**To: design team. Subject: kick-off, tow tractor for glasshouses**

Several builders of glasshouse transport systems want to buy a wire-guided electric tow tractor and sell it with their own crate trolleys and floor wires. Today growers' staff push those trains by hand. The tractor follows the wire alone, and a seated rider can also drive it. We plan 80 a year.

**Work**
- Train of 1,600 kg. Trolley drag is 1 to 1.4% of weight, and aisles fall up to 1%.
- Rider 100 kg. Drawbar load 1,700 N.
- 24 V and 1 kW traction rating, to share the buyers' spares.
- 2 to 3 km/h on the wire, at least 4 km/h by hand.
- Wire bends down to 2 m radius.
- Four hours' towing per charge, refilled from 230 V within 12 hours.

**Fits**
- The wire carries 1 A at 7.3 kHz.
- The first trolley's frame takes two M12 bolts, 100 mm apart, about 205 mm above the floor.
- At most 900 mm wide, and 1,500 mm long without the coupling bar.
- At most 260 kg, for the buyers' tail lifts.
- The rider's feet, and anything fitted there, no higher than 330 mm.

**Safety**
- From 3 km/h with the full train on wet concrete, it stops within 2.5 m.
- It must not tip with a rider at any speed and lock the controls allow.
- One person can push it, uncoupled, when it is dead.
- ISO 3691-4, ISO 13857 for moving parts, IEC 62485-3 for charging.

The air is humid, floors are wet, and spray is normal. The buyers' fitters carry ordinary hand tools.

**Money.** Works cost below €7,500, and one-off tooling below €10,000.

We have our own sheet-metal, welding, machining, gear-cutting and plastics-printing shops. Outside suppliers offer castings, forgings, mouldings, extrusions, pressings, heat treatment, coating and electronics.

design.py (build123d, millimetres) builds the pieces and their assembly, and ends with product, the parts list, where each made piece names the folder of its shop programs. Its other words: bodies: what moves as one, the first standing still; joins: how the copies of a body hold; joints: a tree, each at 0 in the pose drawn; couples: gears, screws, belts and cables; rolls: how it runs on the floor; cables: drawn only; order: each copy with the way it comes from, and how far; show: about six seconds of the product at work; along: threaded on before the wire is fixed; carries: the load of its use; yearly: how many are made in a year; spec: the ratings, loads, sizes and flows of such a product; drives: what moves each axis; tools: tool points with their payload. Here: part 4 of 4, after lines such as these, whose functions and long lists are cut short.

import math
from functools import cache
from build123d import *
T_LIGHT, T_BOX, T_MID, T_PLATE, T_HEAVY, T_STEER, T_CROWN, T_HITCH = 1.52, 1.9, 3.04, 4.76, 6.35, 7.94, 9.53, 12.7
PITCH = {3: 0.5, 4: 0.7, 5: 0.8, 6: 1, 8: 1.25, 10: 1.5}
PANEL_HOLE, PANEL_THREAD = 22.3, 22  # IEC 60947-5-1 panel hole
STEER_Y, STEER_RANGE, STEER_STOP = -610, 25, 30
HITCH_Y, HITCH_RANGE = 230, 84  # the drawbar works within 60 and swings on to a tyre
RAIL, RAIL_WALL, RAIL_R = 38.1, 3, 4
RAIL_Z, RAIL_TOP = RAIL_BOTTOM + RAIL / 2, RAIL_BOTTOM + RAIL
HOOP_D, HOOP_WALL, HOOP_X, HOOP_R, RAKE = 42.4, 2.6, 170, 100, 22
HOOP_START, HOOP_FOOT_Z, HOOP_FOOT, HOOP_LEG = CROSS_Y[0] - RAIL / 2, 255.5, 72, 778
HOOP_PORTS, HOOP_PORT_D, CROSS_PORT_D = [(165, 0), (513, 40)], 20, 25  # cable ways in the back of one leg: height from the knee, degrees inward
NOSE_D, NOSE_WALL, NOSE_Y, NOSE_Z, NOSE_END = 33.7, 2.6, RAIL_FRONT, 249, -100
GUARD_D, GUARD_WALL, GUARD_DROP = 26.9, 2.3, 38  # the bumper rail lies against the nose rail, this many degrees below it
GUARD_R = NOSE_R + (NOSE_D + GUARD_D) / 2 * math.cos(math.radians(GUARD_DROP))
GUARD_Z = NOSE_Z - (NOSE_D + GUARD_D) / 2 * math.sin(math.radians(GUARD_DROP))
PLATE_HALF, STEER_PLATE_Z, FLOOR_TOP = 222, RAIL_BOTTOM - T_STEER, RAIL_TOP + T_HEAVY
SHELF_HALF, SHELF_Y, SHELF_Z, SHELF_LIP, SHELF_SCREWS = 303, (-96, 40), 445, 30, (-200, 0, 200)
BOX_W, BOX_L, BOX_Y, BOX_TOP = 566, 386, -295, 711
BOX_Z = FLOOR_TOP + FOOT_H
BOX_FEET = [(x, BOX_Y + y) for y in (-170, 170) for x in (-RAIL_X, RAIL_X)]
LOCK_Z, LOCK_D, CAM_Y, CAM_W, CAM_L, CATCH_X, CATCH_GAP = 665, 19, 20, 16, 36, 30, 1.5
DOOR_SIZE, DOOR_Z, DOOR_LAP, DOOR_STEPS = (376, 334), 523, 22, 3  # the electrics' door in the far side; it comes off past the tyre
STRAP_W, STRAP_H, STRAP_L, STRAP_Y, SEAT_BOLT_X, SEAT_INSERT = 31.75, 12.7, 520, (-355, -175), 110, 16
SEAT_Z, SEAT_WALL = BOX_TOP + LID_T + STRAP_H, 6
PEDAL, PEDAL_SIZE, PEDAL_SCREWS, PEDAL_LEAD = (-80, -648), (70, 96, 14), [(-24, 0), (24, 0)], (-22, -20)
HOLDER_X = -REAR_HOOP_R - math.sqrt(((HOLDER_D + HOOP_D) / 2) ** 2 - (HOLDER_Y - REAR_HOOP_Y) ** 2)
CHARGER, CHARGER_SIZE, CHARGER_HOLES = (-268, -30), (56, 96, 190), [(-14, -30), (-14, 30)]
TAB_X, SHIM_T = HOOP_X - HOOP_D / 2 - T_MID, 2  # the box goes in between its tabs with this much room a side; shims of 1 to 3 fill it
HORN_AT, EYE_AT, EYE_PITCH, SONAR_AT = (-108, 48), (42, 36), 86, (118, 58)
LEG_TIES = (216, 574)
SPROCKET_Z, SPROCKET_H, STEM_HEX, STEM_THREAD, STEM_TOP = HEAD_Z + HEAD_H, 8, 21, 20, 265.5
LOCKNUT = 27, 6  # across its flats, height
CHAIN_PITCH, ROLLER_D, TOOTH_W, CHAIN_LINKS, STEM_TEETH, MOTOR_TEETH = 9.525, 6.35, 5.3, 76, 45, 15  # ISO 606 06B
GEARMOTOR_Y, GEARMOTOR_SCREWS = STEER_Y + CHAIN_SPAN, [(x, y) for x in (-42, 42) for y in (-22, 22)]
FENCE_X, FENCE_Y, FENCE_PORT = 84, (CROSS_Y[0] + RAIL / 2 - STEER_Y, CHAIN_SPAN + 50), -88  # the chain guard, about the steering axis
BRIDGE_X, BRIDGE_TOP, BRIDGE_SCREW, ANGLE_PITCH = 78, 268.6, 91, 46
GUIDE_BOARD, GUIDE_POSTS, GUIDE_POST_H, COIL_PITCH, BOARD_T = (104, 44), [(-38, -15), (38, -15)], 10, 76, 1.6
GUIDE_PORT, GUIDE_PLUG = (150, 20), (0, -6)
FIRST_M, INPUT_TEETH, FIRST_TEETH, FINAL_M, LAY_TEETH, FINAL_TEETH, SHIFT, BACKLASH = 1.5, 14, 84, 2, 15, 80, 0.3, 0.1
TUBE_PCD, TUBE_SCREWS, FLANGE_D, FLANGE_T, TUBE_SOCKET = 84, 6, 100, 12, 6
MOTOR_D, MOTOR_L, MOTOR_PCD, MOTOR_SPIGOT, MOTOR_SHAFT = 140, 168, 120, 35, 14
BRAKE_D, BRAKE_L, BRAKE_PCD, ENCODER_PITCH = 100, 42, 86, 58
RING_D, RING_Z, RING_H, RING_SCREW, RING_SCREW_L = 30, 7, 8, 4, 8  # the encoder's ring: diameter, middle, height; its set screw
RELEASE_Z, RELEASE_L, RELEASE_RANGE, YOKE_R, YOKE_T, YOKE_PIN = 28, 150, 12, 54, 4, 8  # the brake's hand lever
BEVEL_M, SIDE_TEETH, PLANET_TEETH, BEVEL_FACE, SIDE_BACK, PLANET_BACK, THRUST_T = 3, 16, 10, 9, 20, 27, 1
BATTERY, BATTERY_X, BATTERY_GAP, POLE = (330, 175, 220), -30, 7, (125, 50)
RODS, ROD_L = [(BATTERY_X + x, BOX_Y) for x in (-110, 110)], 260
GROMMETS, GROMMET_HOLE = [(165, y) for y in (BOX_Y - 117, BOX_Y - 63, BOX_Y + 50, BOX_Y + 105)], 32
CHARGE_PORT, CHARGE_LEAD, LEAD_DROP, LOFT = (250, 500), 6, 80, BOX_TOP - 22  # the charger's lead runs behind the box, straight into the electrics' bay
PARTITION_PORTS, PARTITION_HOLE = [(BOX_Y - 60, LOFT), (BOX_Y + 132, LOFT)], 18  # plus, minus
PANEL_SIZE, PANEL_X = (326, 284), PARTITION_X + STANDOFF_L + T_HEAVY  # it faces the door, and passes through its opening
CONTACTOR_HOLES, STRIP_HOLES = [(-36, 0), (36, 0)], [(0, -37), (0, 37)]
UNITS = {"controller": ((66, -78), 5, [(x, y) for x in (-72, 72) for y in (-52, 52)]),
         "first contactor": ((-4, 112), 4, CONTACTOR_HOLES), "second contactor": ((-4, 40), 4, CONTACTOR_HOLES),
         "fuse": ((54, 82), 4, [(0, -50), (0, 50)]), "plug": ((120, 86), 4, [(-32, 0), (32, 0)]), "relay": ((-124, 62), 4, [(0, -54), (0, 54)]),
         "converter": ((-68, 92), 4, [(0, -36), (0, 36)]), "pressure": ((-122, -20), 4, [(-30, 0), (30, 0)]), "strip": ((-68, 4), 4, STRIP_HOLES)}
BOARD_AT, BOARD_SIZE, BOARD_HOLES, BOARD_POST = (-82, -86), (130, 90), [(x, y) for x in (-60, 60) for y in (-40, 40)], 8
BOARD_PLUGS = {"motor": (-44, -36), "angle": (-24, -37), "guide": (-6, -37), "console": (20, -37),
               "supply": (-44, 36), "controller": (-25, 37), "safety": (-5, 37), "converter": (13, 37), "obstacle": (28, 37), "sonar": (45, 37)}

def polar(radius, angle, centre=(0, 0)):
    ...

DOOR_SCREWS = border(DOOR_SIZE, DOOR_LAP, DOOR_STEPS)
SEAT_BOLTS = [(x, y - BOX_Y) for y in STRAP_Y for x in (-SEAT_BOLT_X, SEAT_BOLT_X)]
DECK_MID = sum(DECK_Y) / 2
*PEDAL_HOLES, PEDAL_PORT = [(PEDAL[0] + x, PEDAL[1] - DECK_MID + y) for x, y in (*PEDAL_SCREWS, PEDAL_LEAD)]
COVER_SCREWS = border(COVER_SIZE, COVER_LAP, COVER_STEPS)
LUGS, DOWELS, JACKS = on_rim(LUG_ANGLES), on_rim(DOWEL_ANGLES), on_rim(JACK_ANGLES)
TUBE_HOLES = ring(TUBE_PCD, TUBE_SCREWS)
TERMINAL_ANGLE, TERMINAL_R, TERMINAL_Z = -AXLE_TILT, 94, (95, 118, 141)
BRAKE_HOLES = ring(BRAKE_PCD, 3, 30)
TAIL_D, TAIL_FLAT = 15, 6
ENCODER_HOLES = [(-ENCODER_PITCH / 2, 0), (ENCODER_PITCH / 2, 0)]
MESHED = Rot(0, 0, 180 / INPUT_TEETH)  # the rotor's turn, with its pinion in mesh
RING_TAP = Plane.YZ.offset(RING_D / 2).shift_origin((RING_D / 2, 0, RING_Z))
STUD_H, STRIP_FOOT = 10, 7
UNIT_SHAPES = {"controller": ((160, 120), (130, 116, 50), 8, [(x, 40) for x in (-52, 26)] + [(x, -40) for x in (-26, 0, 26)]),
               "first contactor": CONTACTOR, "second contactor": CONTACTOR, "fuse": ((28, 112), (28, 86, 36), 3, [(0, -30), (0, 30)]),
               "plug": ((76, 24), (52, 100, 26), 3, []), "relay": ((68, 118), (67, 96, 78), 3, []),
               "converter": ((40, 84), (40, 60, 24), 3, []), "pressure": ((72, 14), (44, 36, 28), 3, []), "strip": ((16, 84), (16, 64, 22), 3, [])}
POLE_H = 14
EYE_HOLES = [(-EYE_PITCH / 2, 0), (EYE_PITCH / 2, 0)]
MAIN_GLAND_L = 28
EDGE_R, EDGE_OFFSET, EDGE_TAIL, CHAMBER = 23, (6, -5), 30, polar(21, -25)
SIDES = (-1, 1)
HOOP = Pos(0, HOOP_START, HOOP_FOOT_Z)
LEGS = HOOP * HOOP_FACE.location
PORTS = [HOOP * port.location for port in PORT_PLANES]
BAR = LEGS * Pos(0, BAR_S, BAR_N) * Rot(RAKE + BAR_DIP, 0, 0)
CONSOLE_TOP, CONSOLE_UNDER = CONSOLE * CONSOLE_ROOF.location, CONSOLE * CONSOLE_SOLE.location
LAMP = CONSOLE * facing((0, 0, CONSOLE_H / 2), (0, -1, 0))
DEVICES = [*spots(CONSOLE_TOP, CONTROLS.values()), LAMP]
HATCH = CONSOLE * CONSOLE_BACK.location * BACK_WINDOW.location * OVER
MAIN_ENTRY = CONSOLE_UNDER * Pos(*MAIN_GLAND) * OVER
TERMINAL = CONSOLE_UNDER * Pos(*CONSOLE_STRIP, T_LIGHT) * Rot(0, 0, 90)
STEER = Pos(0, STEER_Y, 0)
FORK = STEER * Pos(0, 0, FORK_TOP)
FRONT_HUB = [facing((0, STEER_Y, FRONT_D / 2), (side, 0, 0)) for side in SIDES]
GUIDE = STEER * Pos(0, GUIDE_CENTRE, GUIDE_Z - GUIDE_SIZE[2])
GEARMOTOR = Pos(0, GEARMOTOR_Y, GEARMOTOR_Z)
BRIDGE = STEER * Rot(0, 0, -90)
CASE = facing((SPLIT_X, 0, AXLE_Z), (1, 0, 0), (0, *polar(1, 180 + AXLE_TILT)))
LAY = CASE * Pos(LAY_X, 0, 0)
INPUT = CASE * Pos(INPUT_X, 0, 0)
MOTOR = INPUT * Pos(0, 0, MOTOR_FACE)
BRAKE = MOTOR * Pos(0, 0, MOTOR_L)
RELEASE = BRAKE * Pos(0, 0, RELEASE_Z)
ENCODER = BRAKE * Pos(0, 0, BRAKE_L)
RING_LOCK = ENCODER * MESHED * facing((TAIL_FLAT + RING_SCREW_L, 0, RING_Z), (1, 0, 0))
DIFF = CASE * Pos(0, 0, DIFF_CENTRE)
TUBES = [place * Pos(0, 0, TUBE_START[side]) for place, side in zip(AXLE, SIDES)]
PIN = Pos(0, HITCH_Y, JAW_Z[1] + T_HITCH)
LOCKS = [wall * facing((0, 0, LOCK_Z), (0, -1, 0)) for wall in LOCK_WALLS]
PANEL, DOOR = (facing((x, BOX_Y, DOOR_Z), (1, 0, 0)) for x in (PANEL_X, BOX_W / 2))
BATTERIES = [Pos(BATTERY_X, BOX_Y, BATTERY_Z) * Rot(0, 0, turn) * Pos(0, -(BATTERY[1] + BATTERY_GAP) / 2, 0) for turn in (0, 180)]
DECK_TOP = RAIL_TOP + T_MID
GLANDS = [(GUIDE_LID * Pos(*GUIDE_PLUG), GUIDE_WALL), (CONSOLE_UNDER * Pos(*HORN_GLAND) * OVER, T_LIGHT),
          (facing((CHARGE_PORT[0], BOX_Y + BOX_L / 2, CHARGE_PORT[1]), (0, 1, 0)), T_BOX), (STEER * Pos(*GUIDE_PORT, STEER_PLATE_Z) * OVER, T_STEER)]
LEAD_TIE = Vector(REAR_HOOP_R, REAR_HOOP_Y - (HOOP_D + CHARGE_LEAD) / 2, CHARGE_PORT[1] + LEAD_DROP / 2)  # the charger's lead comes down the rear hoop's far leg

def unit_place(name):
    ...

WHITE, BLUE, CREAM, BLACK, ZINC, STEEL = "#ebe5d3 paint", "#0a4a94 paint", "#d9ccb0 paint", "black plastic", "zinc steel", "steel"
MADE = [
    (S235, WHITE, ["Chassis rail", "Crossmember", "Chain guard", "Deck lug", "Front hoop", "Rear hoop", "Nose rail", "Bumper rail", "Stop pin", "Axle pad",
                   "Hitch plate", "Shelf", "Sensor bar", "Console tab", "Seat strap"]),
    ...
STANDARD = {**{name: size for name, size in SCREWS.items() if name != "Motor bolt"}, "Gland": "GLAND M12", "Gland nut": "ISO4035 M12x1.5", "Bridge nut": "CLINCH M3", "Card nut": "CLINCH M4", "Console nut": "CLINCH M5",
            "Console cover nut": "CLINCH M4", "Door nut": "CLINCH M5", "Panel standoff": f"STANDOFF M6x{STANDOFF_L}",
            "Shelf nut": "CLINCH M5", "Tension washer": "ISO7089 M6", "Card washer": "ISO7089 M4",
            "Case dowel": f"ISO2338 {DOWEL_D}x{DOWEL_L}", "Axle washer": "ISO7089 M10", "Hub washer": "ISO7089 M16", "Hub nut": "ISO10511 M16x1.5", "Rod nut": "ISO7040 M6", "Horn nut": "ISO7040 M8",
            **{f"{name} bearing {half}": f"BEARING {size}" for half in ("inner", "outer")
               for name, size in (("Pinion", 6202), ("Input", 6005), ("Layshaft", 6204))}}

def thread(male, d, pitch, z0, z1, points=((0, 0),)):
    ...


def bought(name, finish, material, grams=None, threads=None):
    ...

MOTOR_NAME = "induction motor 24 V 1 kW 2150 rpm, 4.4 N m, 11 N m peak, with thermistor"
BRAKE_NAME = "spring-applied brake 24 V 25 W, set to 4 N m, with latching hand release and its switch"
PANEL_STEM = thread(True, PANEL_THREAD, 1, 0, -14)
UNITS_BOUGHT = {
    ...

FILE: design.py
    "Side washer": bought("thrust washer 30 x 42 x 1", "bronze", "phosphor bronze"),
    "Pinion washer": bought("thrust washer 12 x 24 x 1", "bronze", "phosphor bronze"),
    **{f"Stem bearing {half}": bought("angular-contact ball bearing 7205-B-2RS, 25x52x15", STEEL, "steel", grams) for half, grams in (("inner", 45), ("outer", 85))},
    **{f"Front bearing {half}": bought("ball bearing 6204-2RS, 20x47x14", STEEL, "steel", grams) for half, grams in (("inner", 35), ("outer", 75))},
    **{f"Carrier bearing {half}": bought("ball bearing 6007, 35x62x14", STEEL, "steel", grams) for half, grams in (("inner", 50), ("outer", 105))},
    **{f"Wheel bearing {half}": bought("double-row angular-contact ball bearing 3205-2RS, 25x52x20.6", STEEL, "steel", grams) for half, grams in (("inner", 60), ("outer", 120))},
    "Circlip": {**bought("circlip DIN 472 52x2", "blackened steel", "spring steel"), "flexible": True},
    "Rear rim": bought("wheel 4.00-8, 4 x M10 on 100, 265 kg", "#7d7264 paint", "steel", 2800),
    "Rear tyre": bought("wheel 4.00-8, 4 x M10 on 100, 265 kg", "#5c5246 rubber", "rubber", 3000),
    "Motor stator": bought(MOTOR_NAME, "light grey paint", "steel", 8500, thread(False, 5, 0.8, MOTOR_L, MOTOR_L - 11, BRAKE_HOLES)),
    "Motor rotor": bought(MOTOR_NAME, STEEL, "steel", 4400),
    "Brake magnet": bought(BRAKE_NAME, ZINC, "steel", 1500, thread(False, 3, 0.5, BRAKE_L, BRAKE_L - 8, ENCODER_HOLES)),
    "Brake disc": bought(BRAKE_NAME, "#4a3a2c plastic", "aluminium", 130),
    "Brake lever": bought(BRAKE_NAME, ZINC, "steel", 160),
    "Encoder housing": bought("magnetic speed encoder, 64 pulses, 12 V", BLACK, "PBT-GF30", 40),
    "Encoder ring": bought("magnetic speed encoder, 64 pulses, 12 V", "blackened steel", "steel", 25,
                           [{"male": False, "d": RING_SCREW, "pitch": PITCH[RING_SCREW], "from": list(RING_TAP.origin), "to": [TAIL_FLAT, 0, RING_Z]}]),
    "Hitch clip": {**bought("R-clip, spring wire 3 mm", ZINC, "spring steel"), "flexible": True},
    "Grommet": bought("cable grommet for a 32 hole", "black rubber", "rubber EPDM"),
    "Hoop grommet": bought(f"cable grommet for a {HOOP_PORT_D} hole in a tube", "black rubber", "rubber EPDM"),
    "Guard grommet": bought("cable grommet for a 14 hole in 3 mm sheet", "black rubber", "rubber EPDM"),
    "Partition grommet": bought("cable grommet for an 18 hole", "black rubber", "rubber EPDM"),
    "Cable sleeve": bought(f"flanged cable sleeve {CROSS_PORT_D} x 40", "black rubber", "rubber EPDM"),
    "Main gland": bought("cable gland M20x1.5, IP68, for 7 to 13 mm", BLACK, "PA6", 12, thread(True, 20, 1.5, 0, -9)),
    "Main gland nut": bought("gland locknut M20x1.5", BLACK, "PA6-GF30", None, thread(False, 20, 1.5, 0, 6)),
    "Console shim": bought(f"slotted shim for M5, {SHIM_T} mm", "stainless steel", "stainless steel 304"),
    "Panel terminal": bought("keyed plug-in terminal strip, 18 ways, 1.5 mm2, 8 A", "green plastic", "PA6 V0", 40),
    "Console terminal": bought("keyed plug-in terminal strip, 18 ways, 1.5 mm2, 8 A, with two M4 inserts", "green plastic", "PA6 V0", 45, thread(False, 4, 0.7, 0, STRIP_FOOT, STRIP_HOLES)),
    **{name: bought(f"tube end plug for {tube}", "white plastic", "PE") for name, tube in (
        ("Rail plug", f"{RAIL} x {RAIL} x {RAIL_WALL}"), ("Nose plug", f"{NOSE_D} x {NOSE_WALL}"), ("Bumper plug", f"{GUARD_D} x {GUARD_WALL}"), ("Hoop plug", f"{HOOP_D} x {HOOP_WALL}"))},
    "Battery": bought("gel battery 12 V 98 Ah, M8 terminals", "#55585c plastic", "PP", 33000),
    "Traction controller": bought("AC traction controller 24 V 200 A with interlock input, brake and speed outputs", BLACK, "aluminium", 1500),
    "Main contactor": bought("sealed contactor 200 A with mirror contact, coil 24 V 7 W", BLACK, "PA6-GF30 V0", 400),
    "Main fuse": bought("fuse holder with 150 A main fuse, 5 A control fuse, 10 A steering fuse and 15 A charger fuse", "#a82820 plastic", "PA6-GF30 V0", 130),
    "Battery plug": bought("two-pole battery plug pair 175 A", "#c0281e plastic", "PC V0", 280),
    "Safety relay": bought("configurable safety relay 24 V with speed monitor: 20 inputs with test pulses, 4 safe outputs of 2 A, 4 signal outputs, plug-in terminals", "yellow plastic", "PA6 V0", 380),
    "Converter": bought("DC converter 24 V to 12 V 3 A, common minus", "aluminium", "aluminium", 110),
    "Pressure switch": bought("air-wave pressure switch, two NC contacts, 24 V", "grey plastic", "PA6-GF30", 50),
    "Board spacer": bought("nylon spacer 3.2 x 6 x 8", "white plastic", "PA6"),
    "Lock body": bought("cam lock 19 mm with escutcheon and detent", "#c9bcbc paint", "zinc", 70, thread(True, LOCK_D, 1, 0, -14)),
    "Lock plug": bought("cam lock 19 mm with escutcheon and detent", "chrome", "brass", 25, thread(False, 5, 0.8, 0.2 - CAM_Y - T_MID, 8 - CAM_Y)),
    "Cam washer": bought("washer DIN 9021 5.3 x 15 x 1.2", ZINC, "steel"),
    "Lock nut": bought("lock's nut M19x1", ZINC, "steel", None, thread(False, LOCK_D, 1, 0, 4)),
    "Seat": bought("polypropylene shell seat with four M6 inserts", "#46608f plastic", "PP", 1600, thread(False, 6, 1, 0, SEAT_INSERT, SEAT_BOLTS)),
    "Foot switch": bought("flat enabling foot switch 24 V, two contacts, IP67", "#d5d8e6 plastic", "PA6", 110, thread(False, 4, 0.7, 0, 9, PEDAL_SCREWS)),
    "Charger": bought("on-board battery charger 230 V to 24 V 8 A, IP65, with fused IP67 inlet, earthed case and drive-inhibit contact", "#24211f paint", "aluminium", 1700, thread(False, 5, 0.8, 0, 10, CHARGER_HOLES)),
    "Inlet cap": bought("sealing cap for a 32 mm inlet", "black rubber", "rubber EPDM"),
    "Holder strap": {**bought("cable tie 12 x 500", BLACK, "PA6"), "flexible": True},
    **{name: {**bought("cable tie 4.8 x 200", BLACK, "PA6"), "flexible": True} for name in ("Cable tie", "Lead tie")},
    "Emergency stop": bought("emergency stop button 22 mm, IP65, latching, two NC contacts, 24 V", "#c0281e plastic", "PA6", 60, PANEL_STEM),
    "Mode switch": bought("lever switch 22 mm, IP65, hand or automatic, one NO and one NC contact, 24 V", "chrome", "brass", 50, PANEL_STEM),
    "Key switch": bought("key switch 22 mm, IP65, off, automatic only or hand allowed, 24 V 6 A", "chrome", "brass", 60, PANEL_STEM),
    "Start button": bought("push button 22 mm, IP65, 24 V", "green plastic", "PA6", 30, PANEL_STEM),
    "Joystick": bought("two-axis Hall joystick 22 mm, IP65, 5 V, outputs of 0.5 to 4.5 V", BLACK, "PA6", 60, PANEL_STEM),
    "Warning lamp": bought("blue LED beacon 24 V 3 W, IP65", "#3434a0 plastic", "PC", 90, PANEL_STEM),
    "Panel nut": bought("panel nut M22x1", BLACK, "PA6-GF30", None, thread(False, PANEL_THREAD, 1, 0, 5)),
    "Horn": bought("disc horn 24 V 12 W", "chrome", "steel", 220, thread(True, 8, 1.25, 0, -14)),
    "Obstacle sensor": bought("self-monitoring infrared area sensor 12 V, 3 m, with two switched fields, slow output and two stop contacts", "#4b4846 plastic", "PC", 180, thread(False, 4, 0.7, 0, 9, EYE_HOLES)),
    "Ultrasonic sensor": bought("ultrasonic sensor M18, 12 V", "stainless steel", "brass", 70, thread(True, 18, 1, 0, -20)),
    "Sensor nut": bought("sensor nut M18x1", "stainless steel", "brass", None, thread(False, 18, 1, 0, 4)),
}
PIECES = {**{name: {"folder": name.lower().replace(" ", "_"), "material": material, "finish": finish} for material, finish, names in MADE for name in names},
          **{name: {"bought": size} for name, size in STANDARD.items()}, **UNITS_BOUGHT}
PIECES["Card panel"]["flexible"] = True
PIECES["Floor plate"]["threads"] = thread(False, 6, 1, T_HEAVY, 0, BOX_FEET + RODS)
PIECES["Locknut"]["threads"] = thread(False, STEM_THREAD, 1, 0, LOCKNUT[1])


def n(name, *numbers):
    """Copies of a piece: n("Pin", 1, 3) is Pin-1 and Pin-3."""
    return [f"{name}-{k}" for k in numbers or (1,)]


def all_of(name, count):
    return n(name, *range(1, count + 1))


def rings(name, k=1):
    return [f"{name} bearing inner-{k}", f"{name} bearing outer-{k}"]


def wheel_side(k, shaft):
    return [*n(shaft), *[f"{name}-{k}" for name in ("Side gear", "Wheel bearing inner", "Wheel hub", "Hub washer", "Hub nut", "Rear rim", "Rear tyre")], *n("Wheel bolt", *range(4 * k - 3, 4 * k + 1))]


BODIES = {
    "frame": n("Chassis rail"),
    "carrier": ["Final wheel-1", "Differential case-1", "Cross pin-1", "Pin screw-1", *all_of("Differential screw", 4), *n("Carrier bearing inner", 1, 2), *n("Side washer", 1, 2), *n("Pinion washer", 1, 2)],
    "near wheel": wheel_side(1, "Short half shaft"),
    "far wheel": wheel_side(2, "Long half shaft"),
    "first planet": n("Bevel pinion", 1),
    "second planet": n("Bevel pinion", 2),
    "layshaft": ["Layshaft-1", "Layshaft key-1", "First wheel-1", "Layshaft spacer-1", *n("Layshaft bearing inner", 1, 2)],
    "rotor": ["Motor rotor-1", "Motor key-1", "Input shaft-1", "Pinion bearing inner-1", "Input bearing inner-1", "Brake disc-1", "Encoder ring-1", "Ring screw-1"],
    "fork": ["Fork crown-1", *n("Fork cheek", 1, 2), "Stem-1", *n("Stem bearing inner", 1, 2), "Stem sprocket-1", "Tab washer-1", "Locknut-1", "Magnet carrier-1", "Stem magnet-1", "Front axle-1", *n("Fork bolt", 1, 2),
             *n("Front bearing inner", 1, 2), "Bearing spacer-1", *n("Wheel spacer", 1, 2), "Guide bracket-1", *n("Guide bracket screw", 1, 2), "Guide housing-1", "Guide board-1",
             *n("Guide board screw", 1, 2), "Guide lid-1", *all_of("Guide lid screw", 4), *n("Guide hanger screw", 1, 2), "Gland-1", "Gland nut-1"],
    "front wheel": ["Front tyre-1", "Front wheel centre-1", *n("Front bearing outer", 1, 2)],
    "steering output": ["Gearmotor shaft-1", "Sprocket key-1", "Motor sprocket-1", "Sprocket washer-1", "Sprocket screw-1"],
    "brake lever": n("Brake lever"),
    "drawbar": n("Drawbar"),
    "hitch pin": ["Hitch pin-1", "Hitch clip-1"],
    **{name: [f"{piece}-{k}" for piece in ("Lock plug", "Lock cam", "Cam washer", "Cam screw")] for k, name in enumerate(("front lock", "rear lock"), 1)},
}


def joined(how, firsts, seconds):
    return [[a, b, how] for a in firsts for b in seconds]


RAILS = n("Chassis rail", 1, 2)
# A bearing's ring is called pressed where its seat is k5 or M7, which may come out line to line; shoulders locate it
# All welds are MAG, but for the spot welds of the tray and the lid's catches, and the TIG seam all round the control box.
JOINS = [
    *joined("weld", [*n("Crossmember", 1, 2), "Steering plate-1", "Floor plate-1", "Front hoop-1", "Nose rail-1"], RAILS),
    *joined("weld", ["Steering plate-1", "Front hoop-1"], n("Crossmember")), *joined("weld", ["Hitch plate-1"], n("Crossmember", 2)),
    *joined("weld", [*n("Chain guard", 1, 2), *n("Stop pin", 1, 2)], n("Steering plate")), *joined("weld", ["Floor plate-1", "Shelf-1"], n("Rear hoop")),
    *joined("weld", ["Sensor bar-1", *n("Console tab", 1, 2)], n("Front hoop")), ["Bumper rail-1", "Nose rail-1", "weld"], *joined("weld", ["Stem-1", *n("Fork cheek", 1, 2)], n("Fork crown")),
    ["Console back-1", "Console body-1", "weld"], *joined("press", all_of("Shelf nut", 3), n("Shelf")),
    *joined("rests", n("Lid"), ["Box wall-1", "Box floor-1"]),
    *joined("weld", n("Partition"), ["Box wall-1", "Box floor-1"]), *joined("snap", n("Partition grommet", 1, 2), n("Partition")), ["Inlet cap-1", "Charger-1", "press"], ["Tail cap-1", "Steering gearmotor-1", "press"],
    *joined("press", all_of("Panel standoff", 4), n("Partition")), *joined("press", all_of("Door nut", len(DOOR_SCREWS)), n("Box wall")), ["Door seal-1", "Box door-1", "glue"],
    *joined("weld", n("Clevis jaw", 1, 2), n("Clevis back")), *joined("weld", ["Box wall-1", "Battery tray-1"], n("Box floor")), *joined("weld", n("Lid catch", 1, 2), n("Lid")),
    *[join for k, tube in ((1, "Short axle tube-1"), (2, "Long axle tube-1")) for join in (
        *joined("weld", [f"Axle pad-{k}", *n("Deck lug", k, k + 2)], [f"Chassis rail-{k}"]), [f"Guard grommet-{k}", f"Chain guard-{k}", "snap"],
        *joined("weld", [f"Tube flange-{k}", f"Bearing housing-{k}"], [tube]), *joined("weld", n("Axle gusset", 2 * k - 1, 2 * k), [tube, f"Axle bracket-{k}"]),
        [f"Stem bearing outer-{k}", "Head tube-1", "press"], [f"Front bearing outer-{k}", "Front wheel centre-1", "press"],
        [f"Layshaft bearing inner-{k}", "Layshaft-1", "press"],
        [f"Circlip-{k}", f"Bearing housing-{k}", "snap"], [f"Case dowel-{k}", "Motor half-1", "press"], [f"Bridge nut-{k}", "Sensor bridge-1", "press"],
        [f"Card nut-{k}", "Console body-1", "press"], [f"Cable tie-{k}", "Front hoop-1", "tie"],
        *joined("tie", [f"Holder strap-{k}"], ["Holder tube-1", "Rear hoop-1"]))],
    ["Axle seal-1", "Gear half-1", "press"], *joined("press", ["Axle seal-2", "Input seal-1"], n("Motor half")),
    *joined("press", ["Pinion bearing inner-1", "Input bearing inner-1"], n("Input shaft")),
    ["Carrier bearing inner-1", "Final wheel-1", "press"], ["Carrier bearing inner-2", "Differential case-1", "press"],
    ["Wheel bearing inner-1", "Short half shaft-1", "press"], ["Wheel bearing inner-2", "Long half shaft-1", "press"],
    *joined("glue", ["Stem magnet-1", "Stem-1"], n("Magnet carrier")), ["Safety edge-1", "Bumper rail-1", "glue"], ["Hitch clip-1", "Hitch pin-1", "snap"], ["Lead tie-1", "Rear hoop-1", "tie"],
    *joined("press", [*all_of("Console nut", 4), *all_of("Console cover nut", len(COVER_SCREWS))], n("Console back")), ["Console seal-1", "Console cover-1", "glue"],
    *joined("snap", all_of("Grommet", 4), n("Box floor")), *joined("snap", n("Hoop grommet", 1, 2), n("Front hoop")), ["Cable sleeve-1", "Crossmember-1", "press"],
    *[[f"Rail plug-{k}", rail, "press"] for k, rail in enumerate(RAILS, 1)], *joined("press", n("Nose plug", 1, 2), n("Nose rail")),
    *joined("press", n("Bumper plug", 1, 2), n("Bumper rail")), *joined("press", n("Hoop plug", 1, 2), n("Rear hoop")),
]

X, Y, Z = Vector(1, 0, 0), Vector(0, 1, 0), Vector(0, 0, 1)
FORWARD, PLANET_AXIS = -Y, CASE.x_axis.direction


def hinge(name, on, moves, place, axis, **more):
    return {"name": name, "type": "hinge", "on": on, "moves": moves, "at": list(place.position), "axis": list(axis), **more}


JOINTS = [
    hinge("traction", "frame", "carrier", DIFF, X), hinge("layshaft", "frame", "layshaft", LAY, X), hinge("motor", "frame", "rotor", INPUT, X),
    hinge("differential", "carrier", "near wheel", DIFF, X), hinge("far wheel", "carrier", "far wheel", DIFF, X),
    hinge("first planet", "carrier", "first planet", DIFF, PLANET_AXIS), hinge("second planet", "carrier", "second planet", DIFF, PLANET_AXIS),
    hinge("steering", "frame", "fork", FORK, Z, range=[-STEER_RANGE, STEER_RANGE]), hinge("steering motor", "frame", "steering output", GEARMOTOR, Z),
    hinge("front wheel", "fork", "front wheel", FRONT_HUB[1], X),
    hinge("brake release", "frame", "brake lever", RELEASE, -CASE.y_axis.direction, range=[0, RELEASE_RANGE], holds_by=["Brake lever-1", "Brake magnet-1"]),
    # The drawbar also pitches on the pin, and the pin pulls out once its clip is off
    hinge("hitch", "frame", "drawbar", PIN, Z, range=[-HITCH_RANGE, HITCH_RANGE], slack=True), hinge("hitch pin", "frame", "hitch pin", PIN, Z, slack=True),
    *[hinge(name, "frame", name, LOCKS[k - 1], way, range=[-90, 0], holds_by=[f"Lock plug-{k}", f"Lock body-{k}"]) for k, name, way in ((1, "front lock", FORWARD), (2, "rear lock", Y))],
]
BEVEL = SIDE_TEETH / PLANET_TEETH

COUPLES = [
    {"follows": "layshaft", "drive": "traction", "ratio": -FINAL_TEETH / LAY_TEETH, "between": ["Layshaft-1", "Final wheel-1"]},
    {"follows": "motor", "drive": "layshaft", "ratio": -FIRST_TEETH / INPUT_TEETH, "between": ["Input shaft-1", "First wheel-1"]},
    {"follows": "first planet", "drive": "differential", "ratio": -BEVEL, "between": ["Bevel pinion-1", "Side gear-1"]},
    {"follows": "second planet", "drive": "differential", "ratio": BEVEL, "between": ["Bevel pinion-2", "Side gear-1"]},
    {"follows": "far wheel", "drive": "second planet", "ratio": -1 / BEVEL, "between": ["Side gear-2", "Bevel pinion-2"]},
    {"follows": "steering motor", "drive": "steering", "between": ["Motor sprocket-1", "Stem sprocket-1"], "belt": "Chain-1", "ratio": STEM_TEETH / MOTOR_TEETH},
]


def put(names, way=None, travel=60):
    names = [names] if isinstance(names, str) else names
    return {"put": names, **({"from": list(way), "travel": travel} if way else {})}


def group(name, steps, way, travel):
    return [{"group": name, "steps": steps}, put("@" + name, way, travel)]


def out(place):
    return place.z_axis.direction


def axle_end(k, way, tube, shaft):
    gussets = n("Axle gusset", 2 * k - 1, 2 * k)
    return [*group(f"axle tube {k}", [put(tube), put(f"Tube flange-{k}", -way, 30), put(f"Bearing housing-{k}", way, 30), put(gussets[0], -Y), put(gussets[1], Y), put(f"Axle bracket-{k}", Z)], way, 30),
            *[{"put": n("Flange screw", TUBE_SCREWS * (k - 1) + i), "path": [list(way * 26), list(((TUBES[k - 1] * Pos(*at, 0)).position - TUBES[k - 1].position) * 2)]} for i, at in enumerate(TUBE_HOLES, 1)],
            *group(f"half shaft {k}", [put(shaft), put(rings("Wheel", k), way, 100)], way, 400), put(f"Circlip-{k}", way, 80),
            put(f"Wheel hub-{k}", way, 80), put(f"Hub washer-{k}", way), put(f"Hub nut-{k}", way)]


def lock(k):
    way = out(LOCKS[k - 1])
    return [put([f"Lock body-{k}", f"Lock plug-{k}"], way), *[put(f"{name}-{k}", -way) for name in ("Lock nut", "Lock cam", "Cam washer", "Cam screw")]]


def gland(k):
    way = out(GLANDS[k - 1][0])
    return [put(f"Gland-{k}", way, 20), put(f"Gland nut-{k}", -way, 12)]


def by_hatch(name, place, lift):
    """Comes in through the control box's back, and onto a place inside it."""
    way, middle = out(place) * lift, (HATCH * Pos(0, 0, -50)).position
    return {"put": [name], "path": [list(way), list(middle - place.position - way), list(out(HATCH) * 110)]}


DIFFERENTIAL = [put("Differential case-1"), put("Side washer-2", -X), put("Side gear-2", -X), put(n("Pinion washer", 1, 2), -X), put(n("Bevel pinion", 1, 2), -X), put("Cross pin-1", PLANET_AXIS, 100),
                put("Pin screw-1", -X), put("Side gear-1", -X), put("Side washer-1", -X), put("Final wheel-1", -X), put(all_of("Differential screw", 4), -X), put(rings("Carrier", 1), -X), put(rings("Carrier", 2), X)]
KEY_WAY = (MOTOR * MESHED).x_axis.direction
# The bearings are pressed onto their shafts, and the three shafts go into the case together, in mesh.
GEAR_SET = [*DIFFERENTIAL,
            *group("layshaft", [put("Layshaft-1"), put("Layshaft key-1", PLANET_AXIS, 20), put("First wheel-1", -X), put("Layshaft spacer-1", -X),
                                put(rings("Layshaft", 1), -X), put(rings("Layshaft", 2), X)], PLANET_AXIS, 80),
            *group("input", [put("Input shaft-1"), put(rings("Input"), X), put(rings("Pinion"), -X)], PLANET_AXIS, 40)]
TRANSAXLE = [
    put("Motor half-1"), put(n("Case dowel", 1, 2), -X), put(["Input seal-1", "Axle seal-2"], -X, 100), *group("gear set", GEAR_SET, -X, 120),
    *group("gear half", [put("Gear half-1"), put("Axle seal-1", X, 80)], -X, 80), put(all_of("Case screw", len(LUGS)), -X), put(n("Sealing ring", 1, 2), -X), put(["Breather-1", "Drain plug-1"], -X),
    *axle_end(1, -X, "Short axle tube-1", "Short half shaft-1"), *axle_end(2, X, "Long axle tube-1", "Long half shaft-1"),
    *group("motor", [put(["Motor stator-1", "Motor rotor-1"]), put("Motor key-1", KEY_WAY, 20)], X, 50), put(all_of("Motor bolt", 4), X, 200),
    put(["Brake magnet-1", "Brake disc-1", "Brake lever-1"], X, 70), put(all_of("Brake screw", 3), X), put(["Encoder housing-1", "Encoder ring-1"], X, 30), put(n("Encoder screw", 1, 2), X, 20),
    put("Ring screw-1", out(RING_LOCK), 30)]
PANEL_UNITS = ["Traction controller-1", *n("Main contactor", 1, 2), "Main fuse-1", "Battery plug-1", "Safety relay-1", "Converter-1", "Pressure switch-1", "Panel terminal-1"]
# The control box is welded shut and coated, then fitted and wired on the bench through its back.
CONTROL_BOX = [
    *group("console back", [put("Console back-1"), put(n("Console nut", 1, 2), X, 10), put(n("Console nut", 3, 4), -X, 10), put(all_of("Console cover nut", len(COVER_SCREWS)), -out(HATCH), 10)], None, 0),
    *group("console body", [put("Console body-1"), put(n("Card nut", 1, 2), out(CONSOLE_UNDER), 10)], out(LAMP), 240),
    put(["Gland-2", "Main gland-1"], out(MAIN_ENTRY), 20), by_hatch("Gland nut-2", GLANDS[1][0], -25), by_hatch("Main gland nut-1", MAIN_ENTRY, -25),
    put(["Emergency stop-1", "Mode switch-1", "Key switch-1", "Start button-1", "Joystick-1"], out(CONSOLE_TOP)), put("Warning lamp-1", out(LAMP)),
    *[by_hatch(f"Panel nut-{k}", place, -45) for k, place in enumerate(DEVICES, 1)],
    by_hatch("Console terminal-1", TERMINAL, 15), put(n("Terminal screw", 1, 2), -out(CONSOLE_UNDER), 15),
    put("Card panel-1", -out(CONSOLE_UNDER)), put(n("Card washer", 1, 2), -out(CONSOLE_UNDER), 15), put(n("Card screw", 1, 2), -out(CONSOLE_UNDER), 15)]
ORDER = [
    put("Chassis rail-1"), put(n("Crossmember", 1, 2), X), put("Chassis rail-2", X), put("Steering plate-1", -Z), put(n("Stop pin", 1, 2), -Z),
    put("Chain guard-1", Z), put("Chain guard-2", Z), put(all_of("Deck lug", 4), Z),
    put(n("Axle pad", 1, 2), -Z), put("Hitch plate-1", Y), put("Front hoop-1", FORWARD), put("Nose rail-1", -Z, 80), put("Bumper rail-1", -Z), put("Floor plate-1", Z),
    put("Rear hoop-1", Z), *group("shelf", [put("Shelf-1"), put(all_of("Shelf nut", 3), FORWARD, 10)], Y, 120), put("Sensor bar-1", out(BAR)), put(n("Console tab", 1, 2), -out(LEGS)),
    put([*n("Rail plug", 1, 2), *n("Nose plug", 1, 2)], Y, 20), put(n("Bumper plug", 1, 2), Y, 20), put(n("Hoop plug", 1, 2), -Z, 20),
    put("Cable sleeve-1", Y), *[put(f"Hoop grommet-{k}", out(port), 15) for k, port in enumerate(PORTS, 1)], put("Guard grommet-1", X, 15), put("Guard grommet-2", -X, 15),
    *group("head", [put("Head tube-1"), put(rings("Stem", 1), -Z), put(rings("Stem", 2), Z)], -Z, 40), put(all_of("Head screw", 6), Z),
    *group("fork", [put("Fork crown-1"), put("Stem-1", Z), put(n("Fork cheek", 1, 2), -Z), put("Magnet carrier-1", Z), put("Stem magnet-1", Z),
                    *group("guide sensor", [put("Guide lid-1"), *gland(1), *group("guide housing", [put("Guide housing-1"), put("Guide board-1", Z), put(n("Guide board screw", 1, 2), Z)], -Z, 30),
                                            put(all_of("Guide lid screw", 4), Z, 20), put("Guide bracket-1", Z, 30), put(n("Guide hanger screw", 1, 2), Z, 20)], Z, 30),
                    put(n("Guide bracket screw", 1, 2), Z)], -Z, 80),
    put("Stem sprocket-1", Z), put("Tab washer-1", Z), put("Locknut-1", Z),
    *group("front wheel", [put(["Front wheel centre-1", "Front tyre-1"]), put(rings("Front", 1), -X), put("Bearing spacer-1", X), put(rings("Front", 2), X), put("Front axle-1", X, 100),
                           put("Wheel spacer-1", -X), put("Wheel spacer-2", X)], -Z, 150), put("Fork bolt-1", -X), put("Fork bolt-2", X),
    *group("gearmotor", [put(["Steering gearmotor-1", "Gearmotor shaft-1"]), put("Motor plate-1", Z), put(all_of("Gearmotor screw", 4), Z), put("Sprocket key-1", X, 20),
                         put("Motor sprocket-1", Z), put("Sprocket washer-1", Z), put("Sprocket screw-1", Z), put("Tail cap-1", -X, 30)], -Z, 60), put(all_of("Tension washer", 4), -Z, 10), put(all_of("Tension screw", 4), -Z, 20),
    {"put": ["Chain-1"], "in_place": "wound"},  # laid round the sprockets through the floor plate's hatch and closed with its connecting link
    *group("angle sensor", [put("Sensor bridge-1"), put(n("Bridge nut", 1, 2), -Z, 10), put("Angle sensor-1", Z), put(n("Angle screw", 1, 2), Z)], Z, 60), put(n("Bridge screw", 1, 2), Z), put("Gland-4", -Z, 20),
    *group("transaxle", TRANSAXLE, -Z, 150), put(all_of("Axle washer", 4), -Z), put(all_of("Axle bolt", 4), -Z),
    *group("clevis", [put("Clevis back-1"), put(n("Clevis jaw", 1, 2), Y)], Y, 40), put(all_of("Hitch bolt", 4), Y),
    put(all_of("Box foot", 6), Z),
    *group("box", [put("Box floor-1"), put("Battery tray-1", Z), *group("partition", [put("Partition-1"), put(all_of("Panel standoff", 4), -X, 20)], X, 60),
                   *group("wall", [put("Box wall-1"), put(all_of("Door nut", len(DOOR_SCREWS)), -X, 10)], FORWARD, 420), put(all_of("Grommet", 4), Z, 20),
                   put(n("Partition grommet", 1, 2), X, 15), *gland(3), *lock(1), *lock(2)], Z, 950), put(all_of("Box screw", 4), Z, 450),
    *group("electrics", [put("Electric panel-1"), put(PANEL_UNITS, X), put(all_of("Controller screw", 4), X), put(all_of("Unit screw", 2 * (len(UNITS) - 1)), X),
                         put(all_of("Board spacer", 4), X), put("Control board-1", X), put(all_of("Board screw", 4), X)], X, 150), put(all_of("Panel screw", 4), X, 150),
    put(["Rear rim-1", "Rear tyre-1"], -X, 100), put(n("Wheel bolt", 1, 2, 3, 4), -X), put(["Rear rim-2", "Rear tyre-2"], X, 100), put(n("Wheel bolt", 5, 6, 7, 8), X),
    *group("door", [put("Box door-1"), put("Door seal-1", -X, 20)], X, 150), put(all_of("Door screw", len(DOOR_SCREWS)), X, 150),
    {"put": ["Battery-1"], "path": [[0, 0, 60], [0, 40, 0], [0, 0, 400]]}, put("Battery-2", Z, 450), put(n("Battery rod", 1, 2), Z, 280), put("Battery clamp-1", Z, 220), put(n("Rod nut", 1, 2), Z),
    put("Charger-1", Z), put(n("Charger screw", 1, 2), -Z, 20), put("Inlet cap-1", Y, 20), put("Drive cover-1", Y, 150), put(all_of("Cover screw", 3), Y),
    put("Holder tube-1", Z, 200), {"put": [*n("Holder strap", 1, 2), "Lead tie-1"], "in_place": "tied"},
    *group("deck", [put("Deck-1"), put("Foot switch-1", Z), put(n("Pedal screw", 1, 2), -Z)], Z, 45), put(all_of("Deck screw", 4), Z), put("Safety edge-1", FORWARD),
    put(["Horn-1", "Obstacle sensor-1", "Ultrasonic sensor-1"], out(BAR)), put(["Horn nut-1", "Sensor nut-1", *n("Sensor screw", 1, 2)], -out(BAR), 40),
    *group("lid", [put("Lid-1"), put(n("Lid catch", 1, 2), -Z), put(n("Seat strap", 1, 2), Z), put("Seat-1", Z), put(all_of("Seat screw", 4), -Z)], Z, 100),
    *group("console", CONTROL_BOX, -out(LAMP), 60), put(n("Console screw", 1, 2), -X, 20), put(n("Console screw", 3, 4), X, 20), put(all_of("Console shim", 4), -out(LAMP), 220),
    *group("console cover", [put("Console cover-1"), put("Console seal-1", -out(HATCH), 20)], out(HATCH), 20), put(all_of("Console cover screw", len(COVER_SCREWS)), out(HATCH), 20),
    {"put": n("Cable tie", 1, 2), "in_place": "tied"}, put("Drawbar-1", Y, 80), put("Hitch pin-1", Z, 80), put("Hitch clip-1", -X),
]


def cable(d, finish, *corners, bodies=("frame",)):
    """A cable along straight runs, rounded at the corners; bodies names the first corners' bodies, and its last holds for the rest."""
    points = [Vector(p) for p in corners]
    owners = [*bodies, *[bodies[-1]] * len(points)]
    legs = [b - a for a, b in zip(points, points[1:])]
    way = [(owners[0], points[0], legs[0])]
    for k, (before, after) in enumerate(zip(legs, legs[1:]), 1):
        room = min(before.length / (1 if k == 1 else 2), after.length / (1 if k == len(legs) - 1 else 2))
        cut = min(room, 3.5 * d * math.tan(math.radians(before.get_angle(after)) / 2) + d)
        way += [(owners[k], points[k] - before.normalized() * cut, before), (owners[k], points[k] + after.normalized() * cut, after)]
    way.append((owners[len(legs)], points[-1], legs[-1]))
    way = [stop for stop, after in zip(way, [*way[1:], None]) if after is None or (after[1] - stop[1]).length > 0.5]
    return {"d": d, "finish": finish, "through": [[body, list(point), list(run.normalized())] for body, point, run in way]}


def at(place, x=0, y=0, z=0):
    return (place * Pos(x, y, z)).position


def lug(name, k, angle, reach):
    """Along the panel onto a unit's terminal stud, from that side; the lug lies flat, and its nut faces the door."""
    _, body, _, studs = UNIT_SHAPES[name]
    return [at(unit_place(name), *polar(r, angle, studs[k]), body[2] + STUD_H / 2) for r in (reach, 6)]


def top(name, x, y, height):
    """Down onto a plug or terminal on a unit's face, from a height over the panel."""
    return [at(unit_place(name), x, y, h) for h in (height, UNIT_SHAPES[name][1][2])]


def socket(name, height, shift=0):
    """Down into a socket of the control board."""
    return [at(PANEL * Pos(*BOARD_AT), BOARD_PLUGS[name][0] + shift, BOARD_PLUGS[name][1], h) for h in (height, BOARD_POST + BOARD_T + 7)]


def plug_end(x, way, reach):
    return [at(unit_place("plug"), x, way * (50 + h), 13) for h in (reach, 0)]


def down(k, shift, z, high=BOX_Z + 40):
    """Down through a grommet in the box floor."""
    return [(GROMMETS[k][0] + shift[0], GROMMETS[k][1] + shift[1], height) for height in (high, z)]


def up_leg(dx, dn, port, shift=(0, 0), reach=62):
    """Through the crossmember and up the inside of the hoop, out at a port in its back."""
    bend, (across, high) = HOOP * Pos(HOOP_X + dx, -HOOP_FOOT, HOOP_R), shift
    return [(HOOP_X + dx, HOOP_START + 60, RAIL_Z - dn), at(bend, 0, 40, -HOOP_R - dn + RAIL_Z - HOOP_FOOT_Z),
            *[at(bend, 0, *polar((HOOP_R + dn) / math.cos(math.radians(14)), 270 - a)) for a in (14, 42, 70, 98)],
            at(PORTS[port], across, high, -12 if port else -2), at(PORTS[port], across, high, reach)]


def pole(k, side):
    return at(BATTERIES[k], side * POLE[0], -POLE[1], BATTERY[2] + POLE_H)


def into(k, *depths):
    return [at(GLANDS[k][0], 0, 0, z) for z in depths]


def lead(d, finish, start, end, *by):
    """From one terminal to another, by way of points over the panel."""
    return cable(d, finish, *start[::-1], *[at(PANEL, *point) for point in by], *end)


RED, DARK, GREY, ORANGE = "red rubber", "black rubber", "grey rubber", "orange rubber"
HOSE_END = Vector(GUARD_R + CHAMBER[0], NOSE_Y + EDGE_TAIL, GUARD_Z + CHAMBER[1])
PEDAL_END = Vector(PEDAL_PORT[0], PEDAL_PORT[1] + DECK_MID, DECK_TOP)
PLUG_X, STRIP_TOP = at(unit_place("plug"), 0, 0, 13).X, UNIT_SHAPES["strip"][1][2]
# Rails
#   24 V traction: the two batteries in series, battery plug, 150 A fuse, two 200 A contactors in series, controller; 52 A rated, 130 A peak, 25 mm2.
#   24 V steering, 7 A peak: from behind both contactors through a 10 A fuse to the control board's bridge.
#   24 V control, 3.5 A: 5 A fuse, key switch, the safety relay's supply terminal, and from there the control board and the converter; 0.75 mm2.
#     With the key off only the charger is on the batteries. All rails return through the controller's minus.
#   Charger, 8 A: through its 15 A fuse and the battery plug; its inhibit contact holds the controller off while the mains lead is in.
#   12 V, 1 A: converter to the control board, and on to the obstacle and ultrasonic sensors. 5 V, 0.1 A: the board's regulator, rated for 9 to 72 V.
# Safety relay
#   Inputs, each on two channels with test pulses: emergency stop, bumper's pressure switch, obstacle sensor's stop contacts, foot switch, mode switch, the encoder's two tracks.
#     On one channel: start button, each contactor's mirror contact, and the control board's watchdog contact.
#   Safe outputs: first contactor and second contactor, 0.3 A each; the controller's key input, which also feeds the brake, 1.3 A; RUN, to the controller's interlock and the board.
#     Signal outputs: ENABLE and HAND to the board, and the obstacle sensor's field, long above 0.3 m/s and short below, chosen by the measured speed.
#   Protective stop, for an obstacle in automatic or the foot off its switch by hand: RUN alone falls. The motor brakes on its ramp, the brake then holds, and the steering stays alive.
#     In automatic it sounds the horn and goes on by itself 2 s after the field has cleared.
#   Emergency stop, for the button, the bumper, the watchdog, a ramp that is 0.3 s late, a tenth over the mode's speed, or two channels that differ: all outputs fall and the brake shuts.
#     Only the start button resets it, and not while a mirror contact shows a welded contactor.
#   Hand mode needs the key in its third place as well as the lever. It mutes the obstacle sensor only while the foot switch is held, which must have opened since the last start.
# Loads and inputs
#   Traction motor: controller U, V, W. Its encoder and thermistor, and the brake lever's switch: controller inputs. Brake, 1 A: controller output.
#   Steering motor, 3.3 A rated: H-bridge of the control board, with a shunt and its amplifier. Both channels of the angle sensor, guide board, joystick, the sensors' slow outputs and the controller's speed pulses: its inputs.
#     The watchdog contact opens within 0.1 s for an angle or joystick signal outside 0.25 to 4.75 V, angle channels that don't add up to 5 V,
#     a hung processor, or in automatic a lost wire or a guide signal at either rail.
#   Lamp and horn: its switched outputs. The board gives the controller speed and direction, both gated by RUN. The floor wire carries 1 A at 7.3 kHz.
#   The console cable, 18 x 0.75 mm2 between two plug-in strips: key 2, emergency stop 4, mode 3, start 2, lamp and horn 3, joystick 4. The guide board's is a PUR cable for constant flexing.
# A cable of several cores is drawn as one, and the clear one is the bumper's air hose
CABLES = [
    # traction
    cable(9, RED, pole(0, -1), pole(0, -1) + Z * 45, pole(1, 1) + Z * 45, pole(1, 1)),
    cable(9, RED, pole(0, 1), (pole(0, 1).X, pole(0, 1).Y, LOFT), (pole(0, 1).X, *PARTITION_PORTS[0]), (PLUG_X, *PARTITION_PORTS[0]), *plug_end(-12, 1, LOFT - at(unit_place("plug"), 0, 50).Z)),
    cable(9, DARK, pole(1, -1), (pole(1, -1).X, *PARTITION_PORTS[1]), (PLUG_X, *PARTITION_PORTS[1]), plug_end(12, 1, 0)[1]),
    lead(9, RED, plug_end(-12, -1, 32), lug("fuse", 0, -90, 48)),
    lead(9, RED, lug("fuse", 1, 90, 48), lug("first contactor", 0, 90, 48)),
    cable(9, RED, lug("first contactor", 1, -90, 6)[1], lug("second contactor", 1, 90, 6)[1]),
    lead(9, RED, lug("second contactor", 0, -90, 22), lug("controller", 0, 90, 22)),
    lead(9, DARK, plug_end(12, -1, 20), lug("controller", 1, 55, 46)),
    *[cable(9, ORANGE, *lug("controller", 2 + k, -90, 42 + 10 * k)[::-1], *down(1, polar(6.5, 270 - 120 * k), at(MOTOR).Z + 12 * (k - 1), DOOR_Z - 160 - 10 * k), at(MOTOR * Rot(0, 0, TERMINAL_ANGLE), TERMINAL_R + 45, 0, z),
            at(MOTOR * Rot(0, 0, TERMINAL_ANGLE), TERMINAL_R, 0, z)) for k, z in enumerate(TERMINAL_Z)],
    cable(4, DARK, *top("controller", 56, -30, 68)[::-1], at(PANEL, 122, -160, 68), *down(3, (8, 3), 230), *[at(BRAKE, *polar(r, -40), 16.5) for r in (80, BRAKE_D / 2)]),
    cable(4, GREY, *top("controller", 48, -30, 68)[::-1], at(PANEL, 114, -160, 68), *down(3, (7, -4), 252), (178, BOX_Y + 90, 226), at(ENCODER, 35, -56, 9), at(ENCODER, 12.2, -19.5, 9)),
    cable(3, GREY, *top("controller", 40, -30, 68)[::-1], at(PANEL, 106, -156, 68), *down(3, (-5, 0), 262), at(MOTOR, 0, -88, 140), at(MOTOR, 0, 2 - MOTOR_D / 2, 140)),
    # steering and control rails
    lead(3, RED, lug("controller", 0, 30, 28), top("fuse", -8, -12, 70)),
    lead(3, RED, top("fuse", 7, -16, 112), socket("supply", 112, -2.5)),
    lead(3, DARK, lug("controller", 1, 150, 28), socket("supply", 108, 2.5), (40, -10, 108)),
    lead(3, RED, top("fuse", -7, 8, 92), top("strip", 0, 27, 92)),
    lead(4, GREY, top("relay", 24, 40, 96), top("converter", 0, 22, 96)),
    lead(4, GREY, top("converter", 12, -24, 56), socket("converter", 56), (-54, -20, 56)),
    # safety relay
    lead(7, DARK, top("strip", 0, 12, 102), top("relay", 10, -34, 102)),
    lead(5, GREY, top("relay", -4, -40, 97), socket("safety", 97)),
    lead(3, GREY, top("relay", 24, -42, 90), socket("obstacle", 90)),
    lead(4, DARK, top("relay", 10, 44, 102), top("first contactor", 0, 14, 102)),
    lead(4, DARK, top("relay", 24, 8, 98), top("second contactor", 0, 14, 98)),
    lead(5, DARK, top("relay", 24, -12, 100), top("controller", -52, 8, 100)),
    lead(3, DARK, top("relay", -14, -42, 92), top("pressure", -16, 0, 92)),
    cable(6, GREY, *top("relay", -22, -20, 115)[::-1], at(PANEL, -150, -140, 115), *down(0, polar(9, 262), RAIL_Z + 6), *up_leg(-3.5, -6, 0, (3, 0)), at(BAR, *EYE_AT, -65), at(BAR, *EYE_AT)),
    cable(4.5, DARK, *top("relay", -29, -32, 104)[::-1], at(PANEL, -157, -140, 104), *down(0, polar(9.5, 146), 246), (115, STEER_Y + 85, 250), *[at(STEER, x, FENCE_PORT, RAIL_Z - 2.4) for x in (115, PEDAL_END.X)],
          (PEDAL_END.X, PEDAL_END.Y, 250), PEDAL_END),
    cable(5, "clear", *top("pressure", 8, 0, 78)[::-1], at(PANEL, -116, -80, 78), at(PANEL, -30, -140, 78), at(PANEL, 20, -170, 80), *down(2, (5, 0), 258, BOX_Z + 25), (186, BOX_Y - 20, 215), (192, BOX_Y - 100, 205), (HOSE_END.X, -640, 205), HOSE_END + Y * 55, HOSE_END),
    # control board
    lead(6, DARK, top("strip", 0, -8, 70), socket("console", 70)),
    lead(5, GREY, top("controller", -52, -8, 80), socket("controller", 80)),
    cable(6, DARK, *socket("motor", 84)[::-1], at(PANEL, 0, -184, 84), *down(2, (-5, 0), 258, BOX_Z + 36), (125, GEARMOTOR_Y + 112, 250), at(GEARMOTOR, 90, 105, -30), at(GEARMOTOR, -140, 105, -35), at(GEARMOTOR, -140, 59, -35)),
    cable(4, GREY, *socket("sonar", 40)[::-1], at(PANEL, -40, -140, 46), at(PANEL, -124, -160, 70), *down(0, polar(10, 310), RAIL_Z + 6, BOX_Z + 30), *up_leg(4, -6, 0, (-3, 0)), at(BAR, *SONAR_AT, -75), at(BAR, *SONAR_AT, -26)),
    cable(4.5, GREY, *socket("angle", 34)[::-1], at(PANEL, -118, -156, 34), *down(0, polar(9.5, 186), 252), (125, STEER_Y + 85, 256), *[at(STEER, x, FENCE_PORT, RAIL_Z + 2.4) for x in (125, 60)],
          at(BRIDGE, -FENCE_PORT, 11, BRIDGE_TOP + 3), at(BRIDGE, 16, 11, BRIDGE_TOP + 3)),
    cable(5, GREY, at(GUIDE, *GUIDE_PLUG, GUIDE_POST_H + BOARD_T), *into(0, 105)[:1], at(FORK, 40, -100, 8), at(STEER, 130, -130, 190), at(STEER, 190, -50, 165), *into(3, 65, -26),
          *down(0, polar(9.5, 222), STEER_PLATE_Z + 26)[::-1], at(PANEL, -88, -158, 34), *socket("guide", 34), bodies=("fork", "fork", "fork", "frame")),
    # console
    cable(12, DARK, *top("strip", 0, -22, 62)[::-1], at(PANEL, -100, -130, 62), *down(0, (4, 4.5), RAIL_Z - 4, BOX_Z + 50), *up_leg(0, 4, 1)[:-1], at(MAIN_ENTRY, 0, 0, MAIN_GLAND_L + 42),
          at(MAIN_ENTRY, 0, 0, -66), at(TERMINAL, 0, -14, 64), at(TERMINAL, 0, -14, STRIP_TOP)),
    *[cable(4, GREY, *[at(TERMINAL, 0, y, z) for z in (STRIP_TOP, 55)], *[at(place, 0, 0, z) for z in (-55, -30)]) for place, y in zip(DEVICES, (3, 23, 18, 8, -2, 13))],
    cable(4.5, DARK, *[at(TERMINAL, 0, 28, z) for z in (STRIP_TOP, 45)], *into(1, -45, 52), *[at(LEGS, -HOOP_X, s, -HOOP_D / 2 - 2.5) for s in (LEG_TIES[1] + 25, LEG_TIES[0] - 30)],
          at(BAR, *HORN_AT, -62), at(BAR, *HORN_AT, -14)),
    # charger: its plus ends on the fuse holder, and its minus and inhibit cores run on to the controller
    cable(CHARGE_LEAD, DARK, *[(*CHARGER, SHELF_Z + CHARGER_SIZE[2] + h) for h in (0, 25)], (CHARGER[0] + 30, -78, SHELF_Z + CHARGER_SIZE[2] + 25), (HOLDER_X, -78, LEAD_TIE.Z + LEAD_DROP / 2),
          *[LEAD_TIE - Z * side * LEAD_DROP / 2 for side in SIDES], *into(2, LEAD_TIE.Y - BOX_Y - BOX_L / 2, -70), *top("fuse", 7, 12, CHARGE_PORT[0] - PANEL_X)),
    lead(4, DARK, top("fuse", 7, 2, 76), top("controller", 44, 24, 76)),
]

product = {
    "name": "Greenhouse tow tractor", "yearly": 80, "pieces": PIECES, "bodies": BODIES, "joins": JOINS, "joints": JOINTS, "couples": COUPLES,
    # Both rear tyres roll with the carrier; the differential adds to one what it takes from the other
    "rolls": {"along": list(FORWARD), "wheels": [["traction", "Rear tyre-1"], ["traction", "Rear tyre-2"], ["front wheel", "Front tyre-1"]], "driven_by": "traction"},
    # Traction: 4.4 N m x 32 x 0.95 gives 680 N at the tyres, 67 rpm gives 4.9 km/h; a train of 1,600 kg asks 380 N.
    # Stopping 1,830 kg and the rotor, at worst: a wet floor (470 N of grip), trolleys of 1% drag, a fall of 1%.
    #   On the wire it runs at 2 to 3 km/h. The motor's ramp (400 N) stops it in 1.85 m; so does the brake (4 N m x 32, 660 N, sliding at 470) if the ramp fails.
    #   The obstacle sensor slows it 2.8 m ahead of the bumper and stops it at 2.4. Beyond 10 degrees of steering it creeps at 0.3 m/s, on a ramp of 200 N
    #   that the tyres hold against the train's push at 60 degrees of hitch angle: 0.5 m, in a field of 0.7.
    # A train follows bends down to 1.7 m radius, which is 20 degrees of steering and 42 to 55 at the hitch; the full lock is for shunting without trolleys.
    # With a rider it would tip at 2.9 m/s2 sideways. The board keeps it to 1 m/s2 by the measured speed and angle: 15 degrees at full speed, the whole 25 at 1.1 m/s. At the pins, full speed would give 1.8.
    # Steering: 10 N m x 3 x 0.95; turning on the spot with a rider asks 21 N m. The stop pins stand 5 degrees beyond the range.
    "drives": [{"joint": "traction", "by": ["Motor stator-1", "Motor rotor-1"], "rated": 133, "peak": 330, "speed": 400, "brake": True},
               {"joint": "steering", "by": ["Steering gearmotor-1", "Gearmotor shaft-1"], "rated": 28, "peak": 57, "speed": 60}],
    "tools": [{"on": "Seat-1", "at": [0, BOX_Y, SEAT_Z + 15], "payload_kg": 100}],
    "carries": [{"on": ["Seat-1"], "newtons": 1000, "at": [0, BOX_Y, SEAT_Z + 15]}],
    "cables": CABLES, "order": ORDER,
    "show": [{"move": {"traction": 200}, "seconds": 1.4}, {"move": {"traction": 300, "steering": 20, "differential": 35, "hitch": -25}, "seconds": 1.2},
             {"move": {"traction": 430, "steering": -20, "differential": 0, "hitch": 25}, "seconds": 1.8}, {"move": {"traction": 600, "steering": 0, "differential": -20, "hitch": 0}, "seconds": 1.6}],
    "spec": {"grams": 230000, "volts": 24, "watts": 1000, "loads": [{"on": "Drawbar-1", "newtons": 1700, "way": list(Y)}]},
}
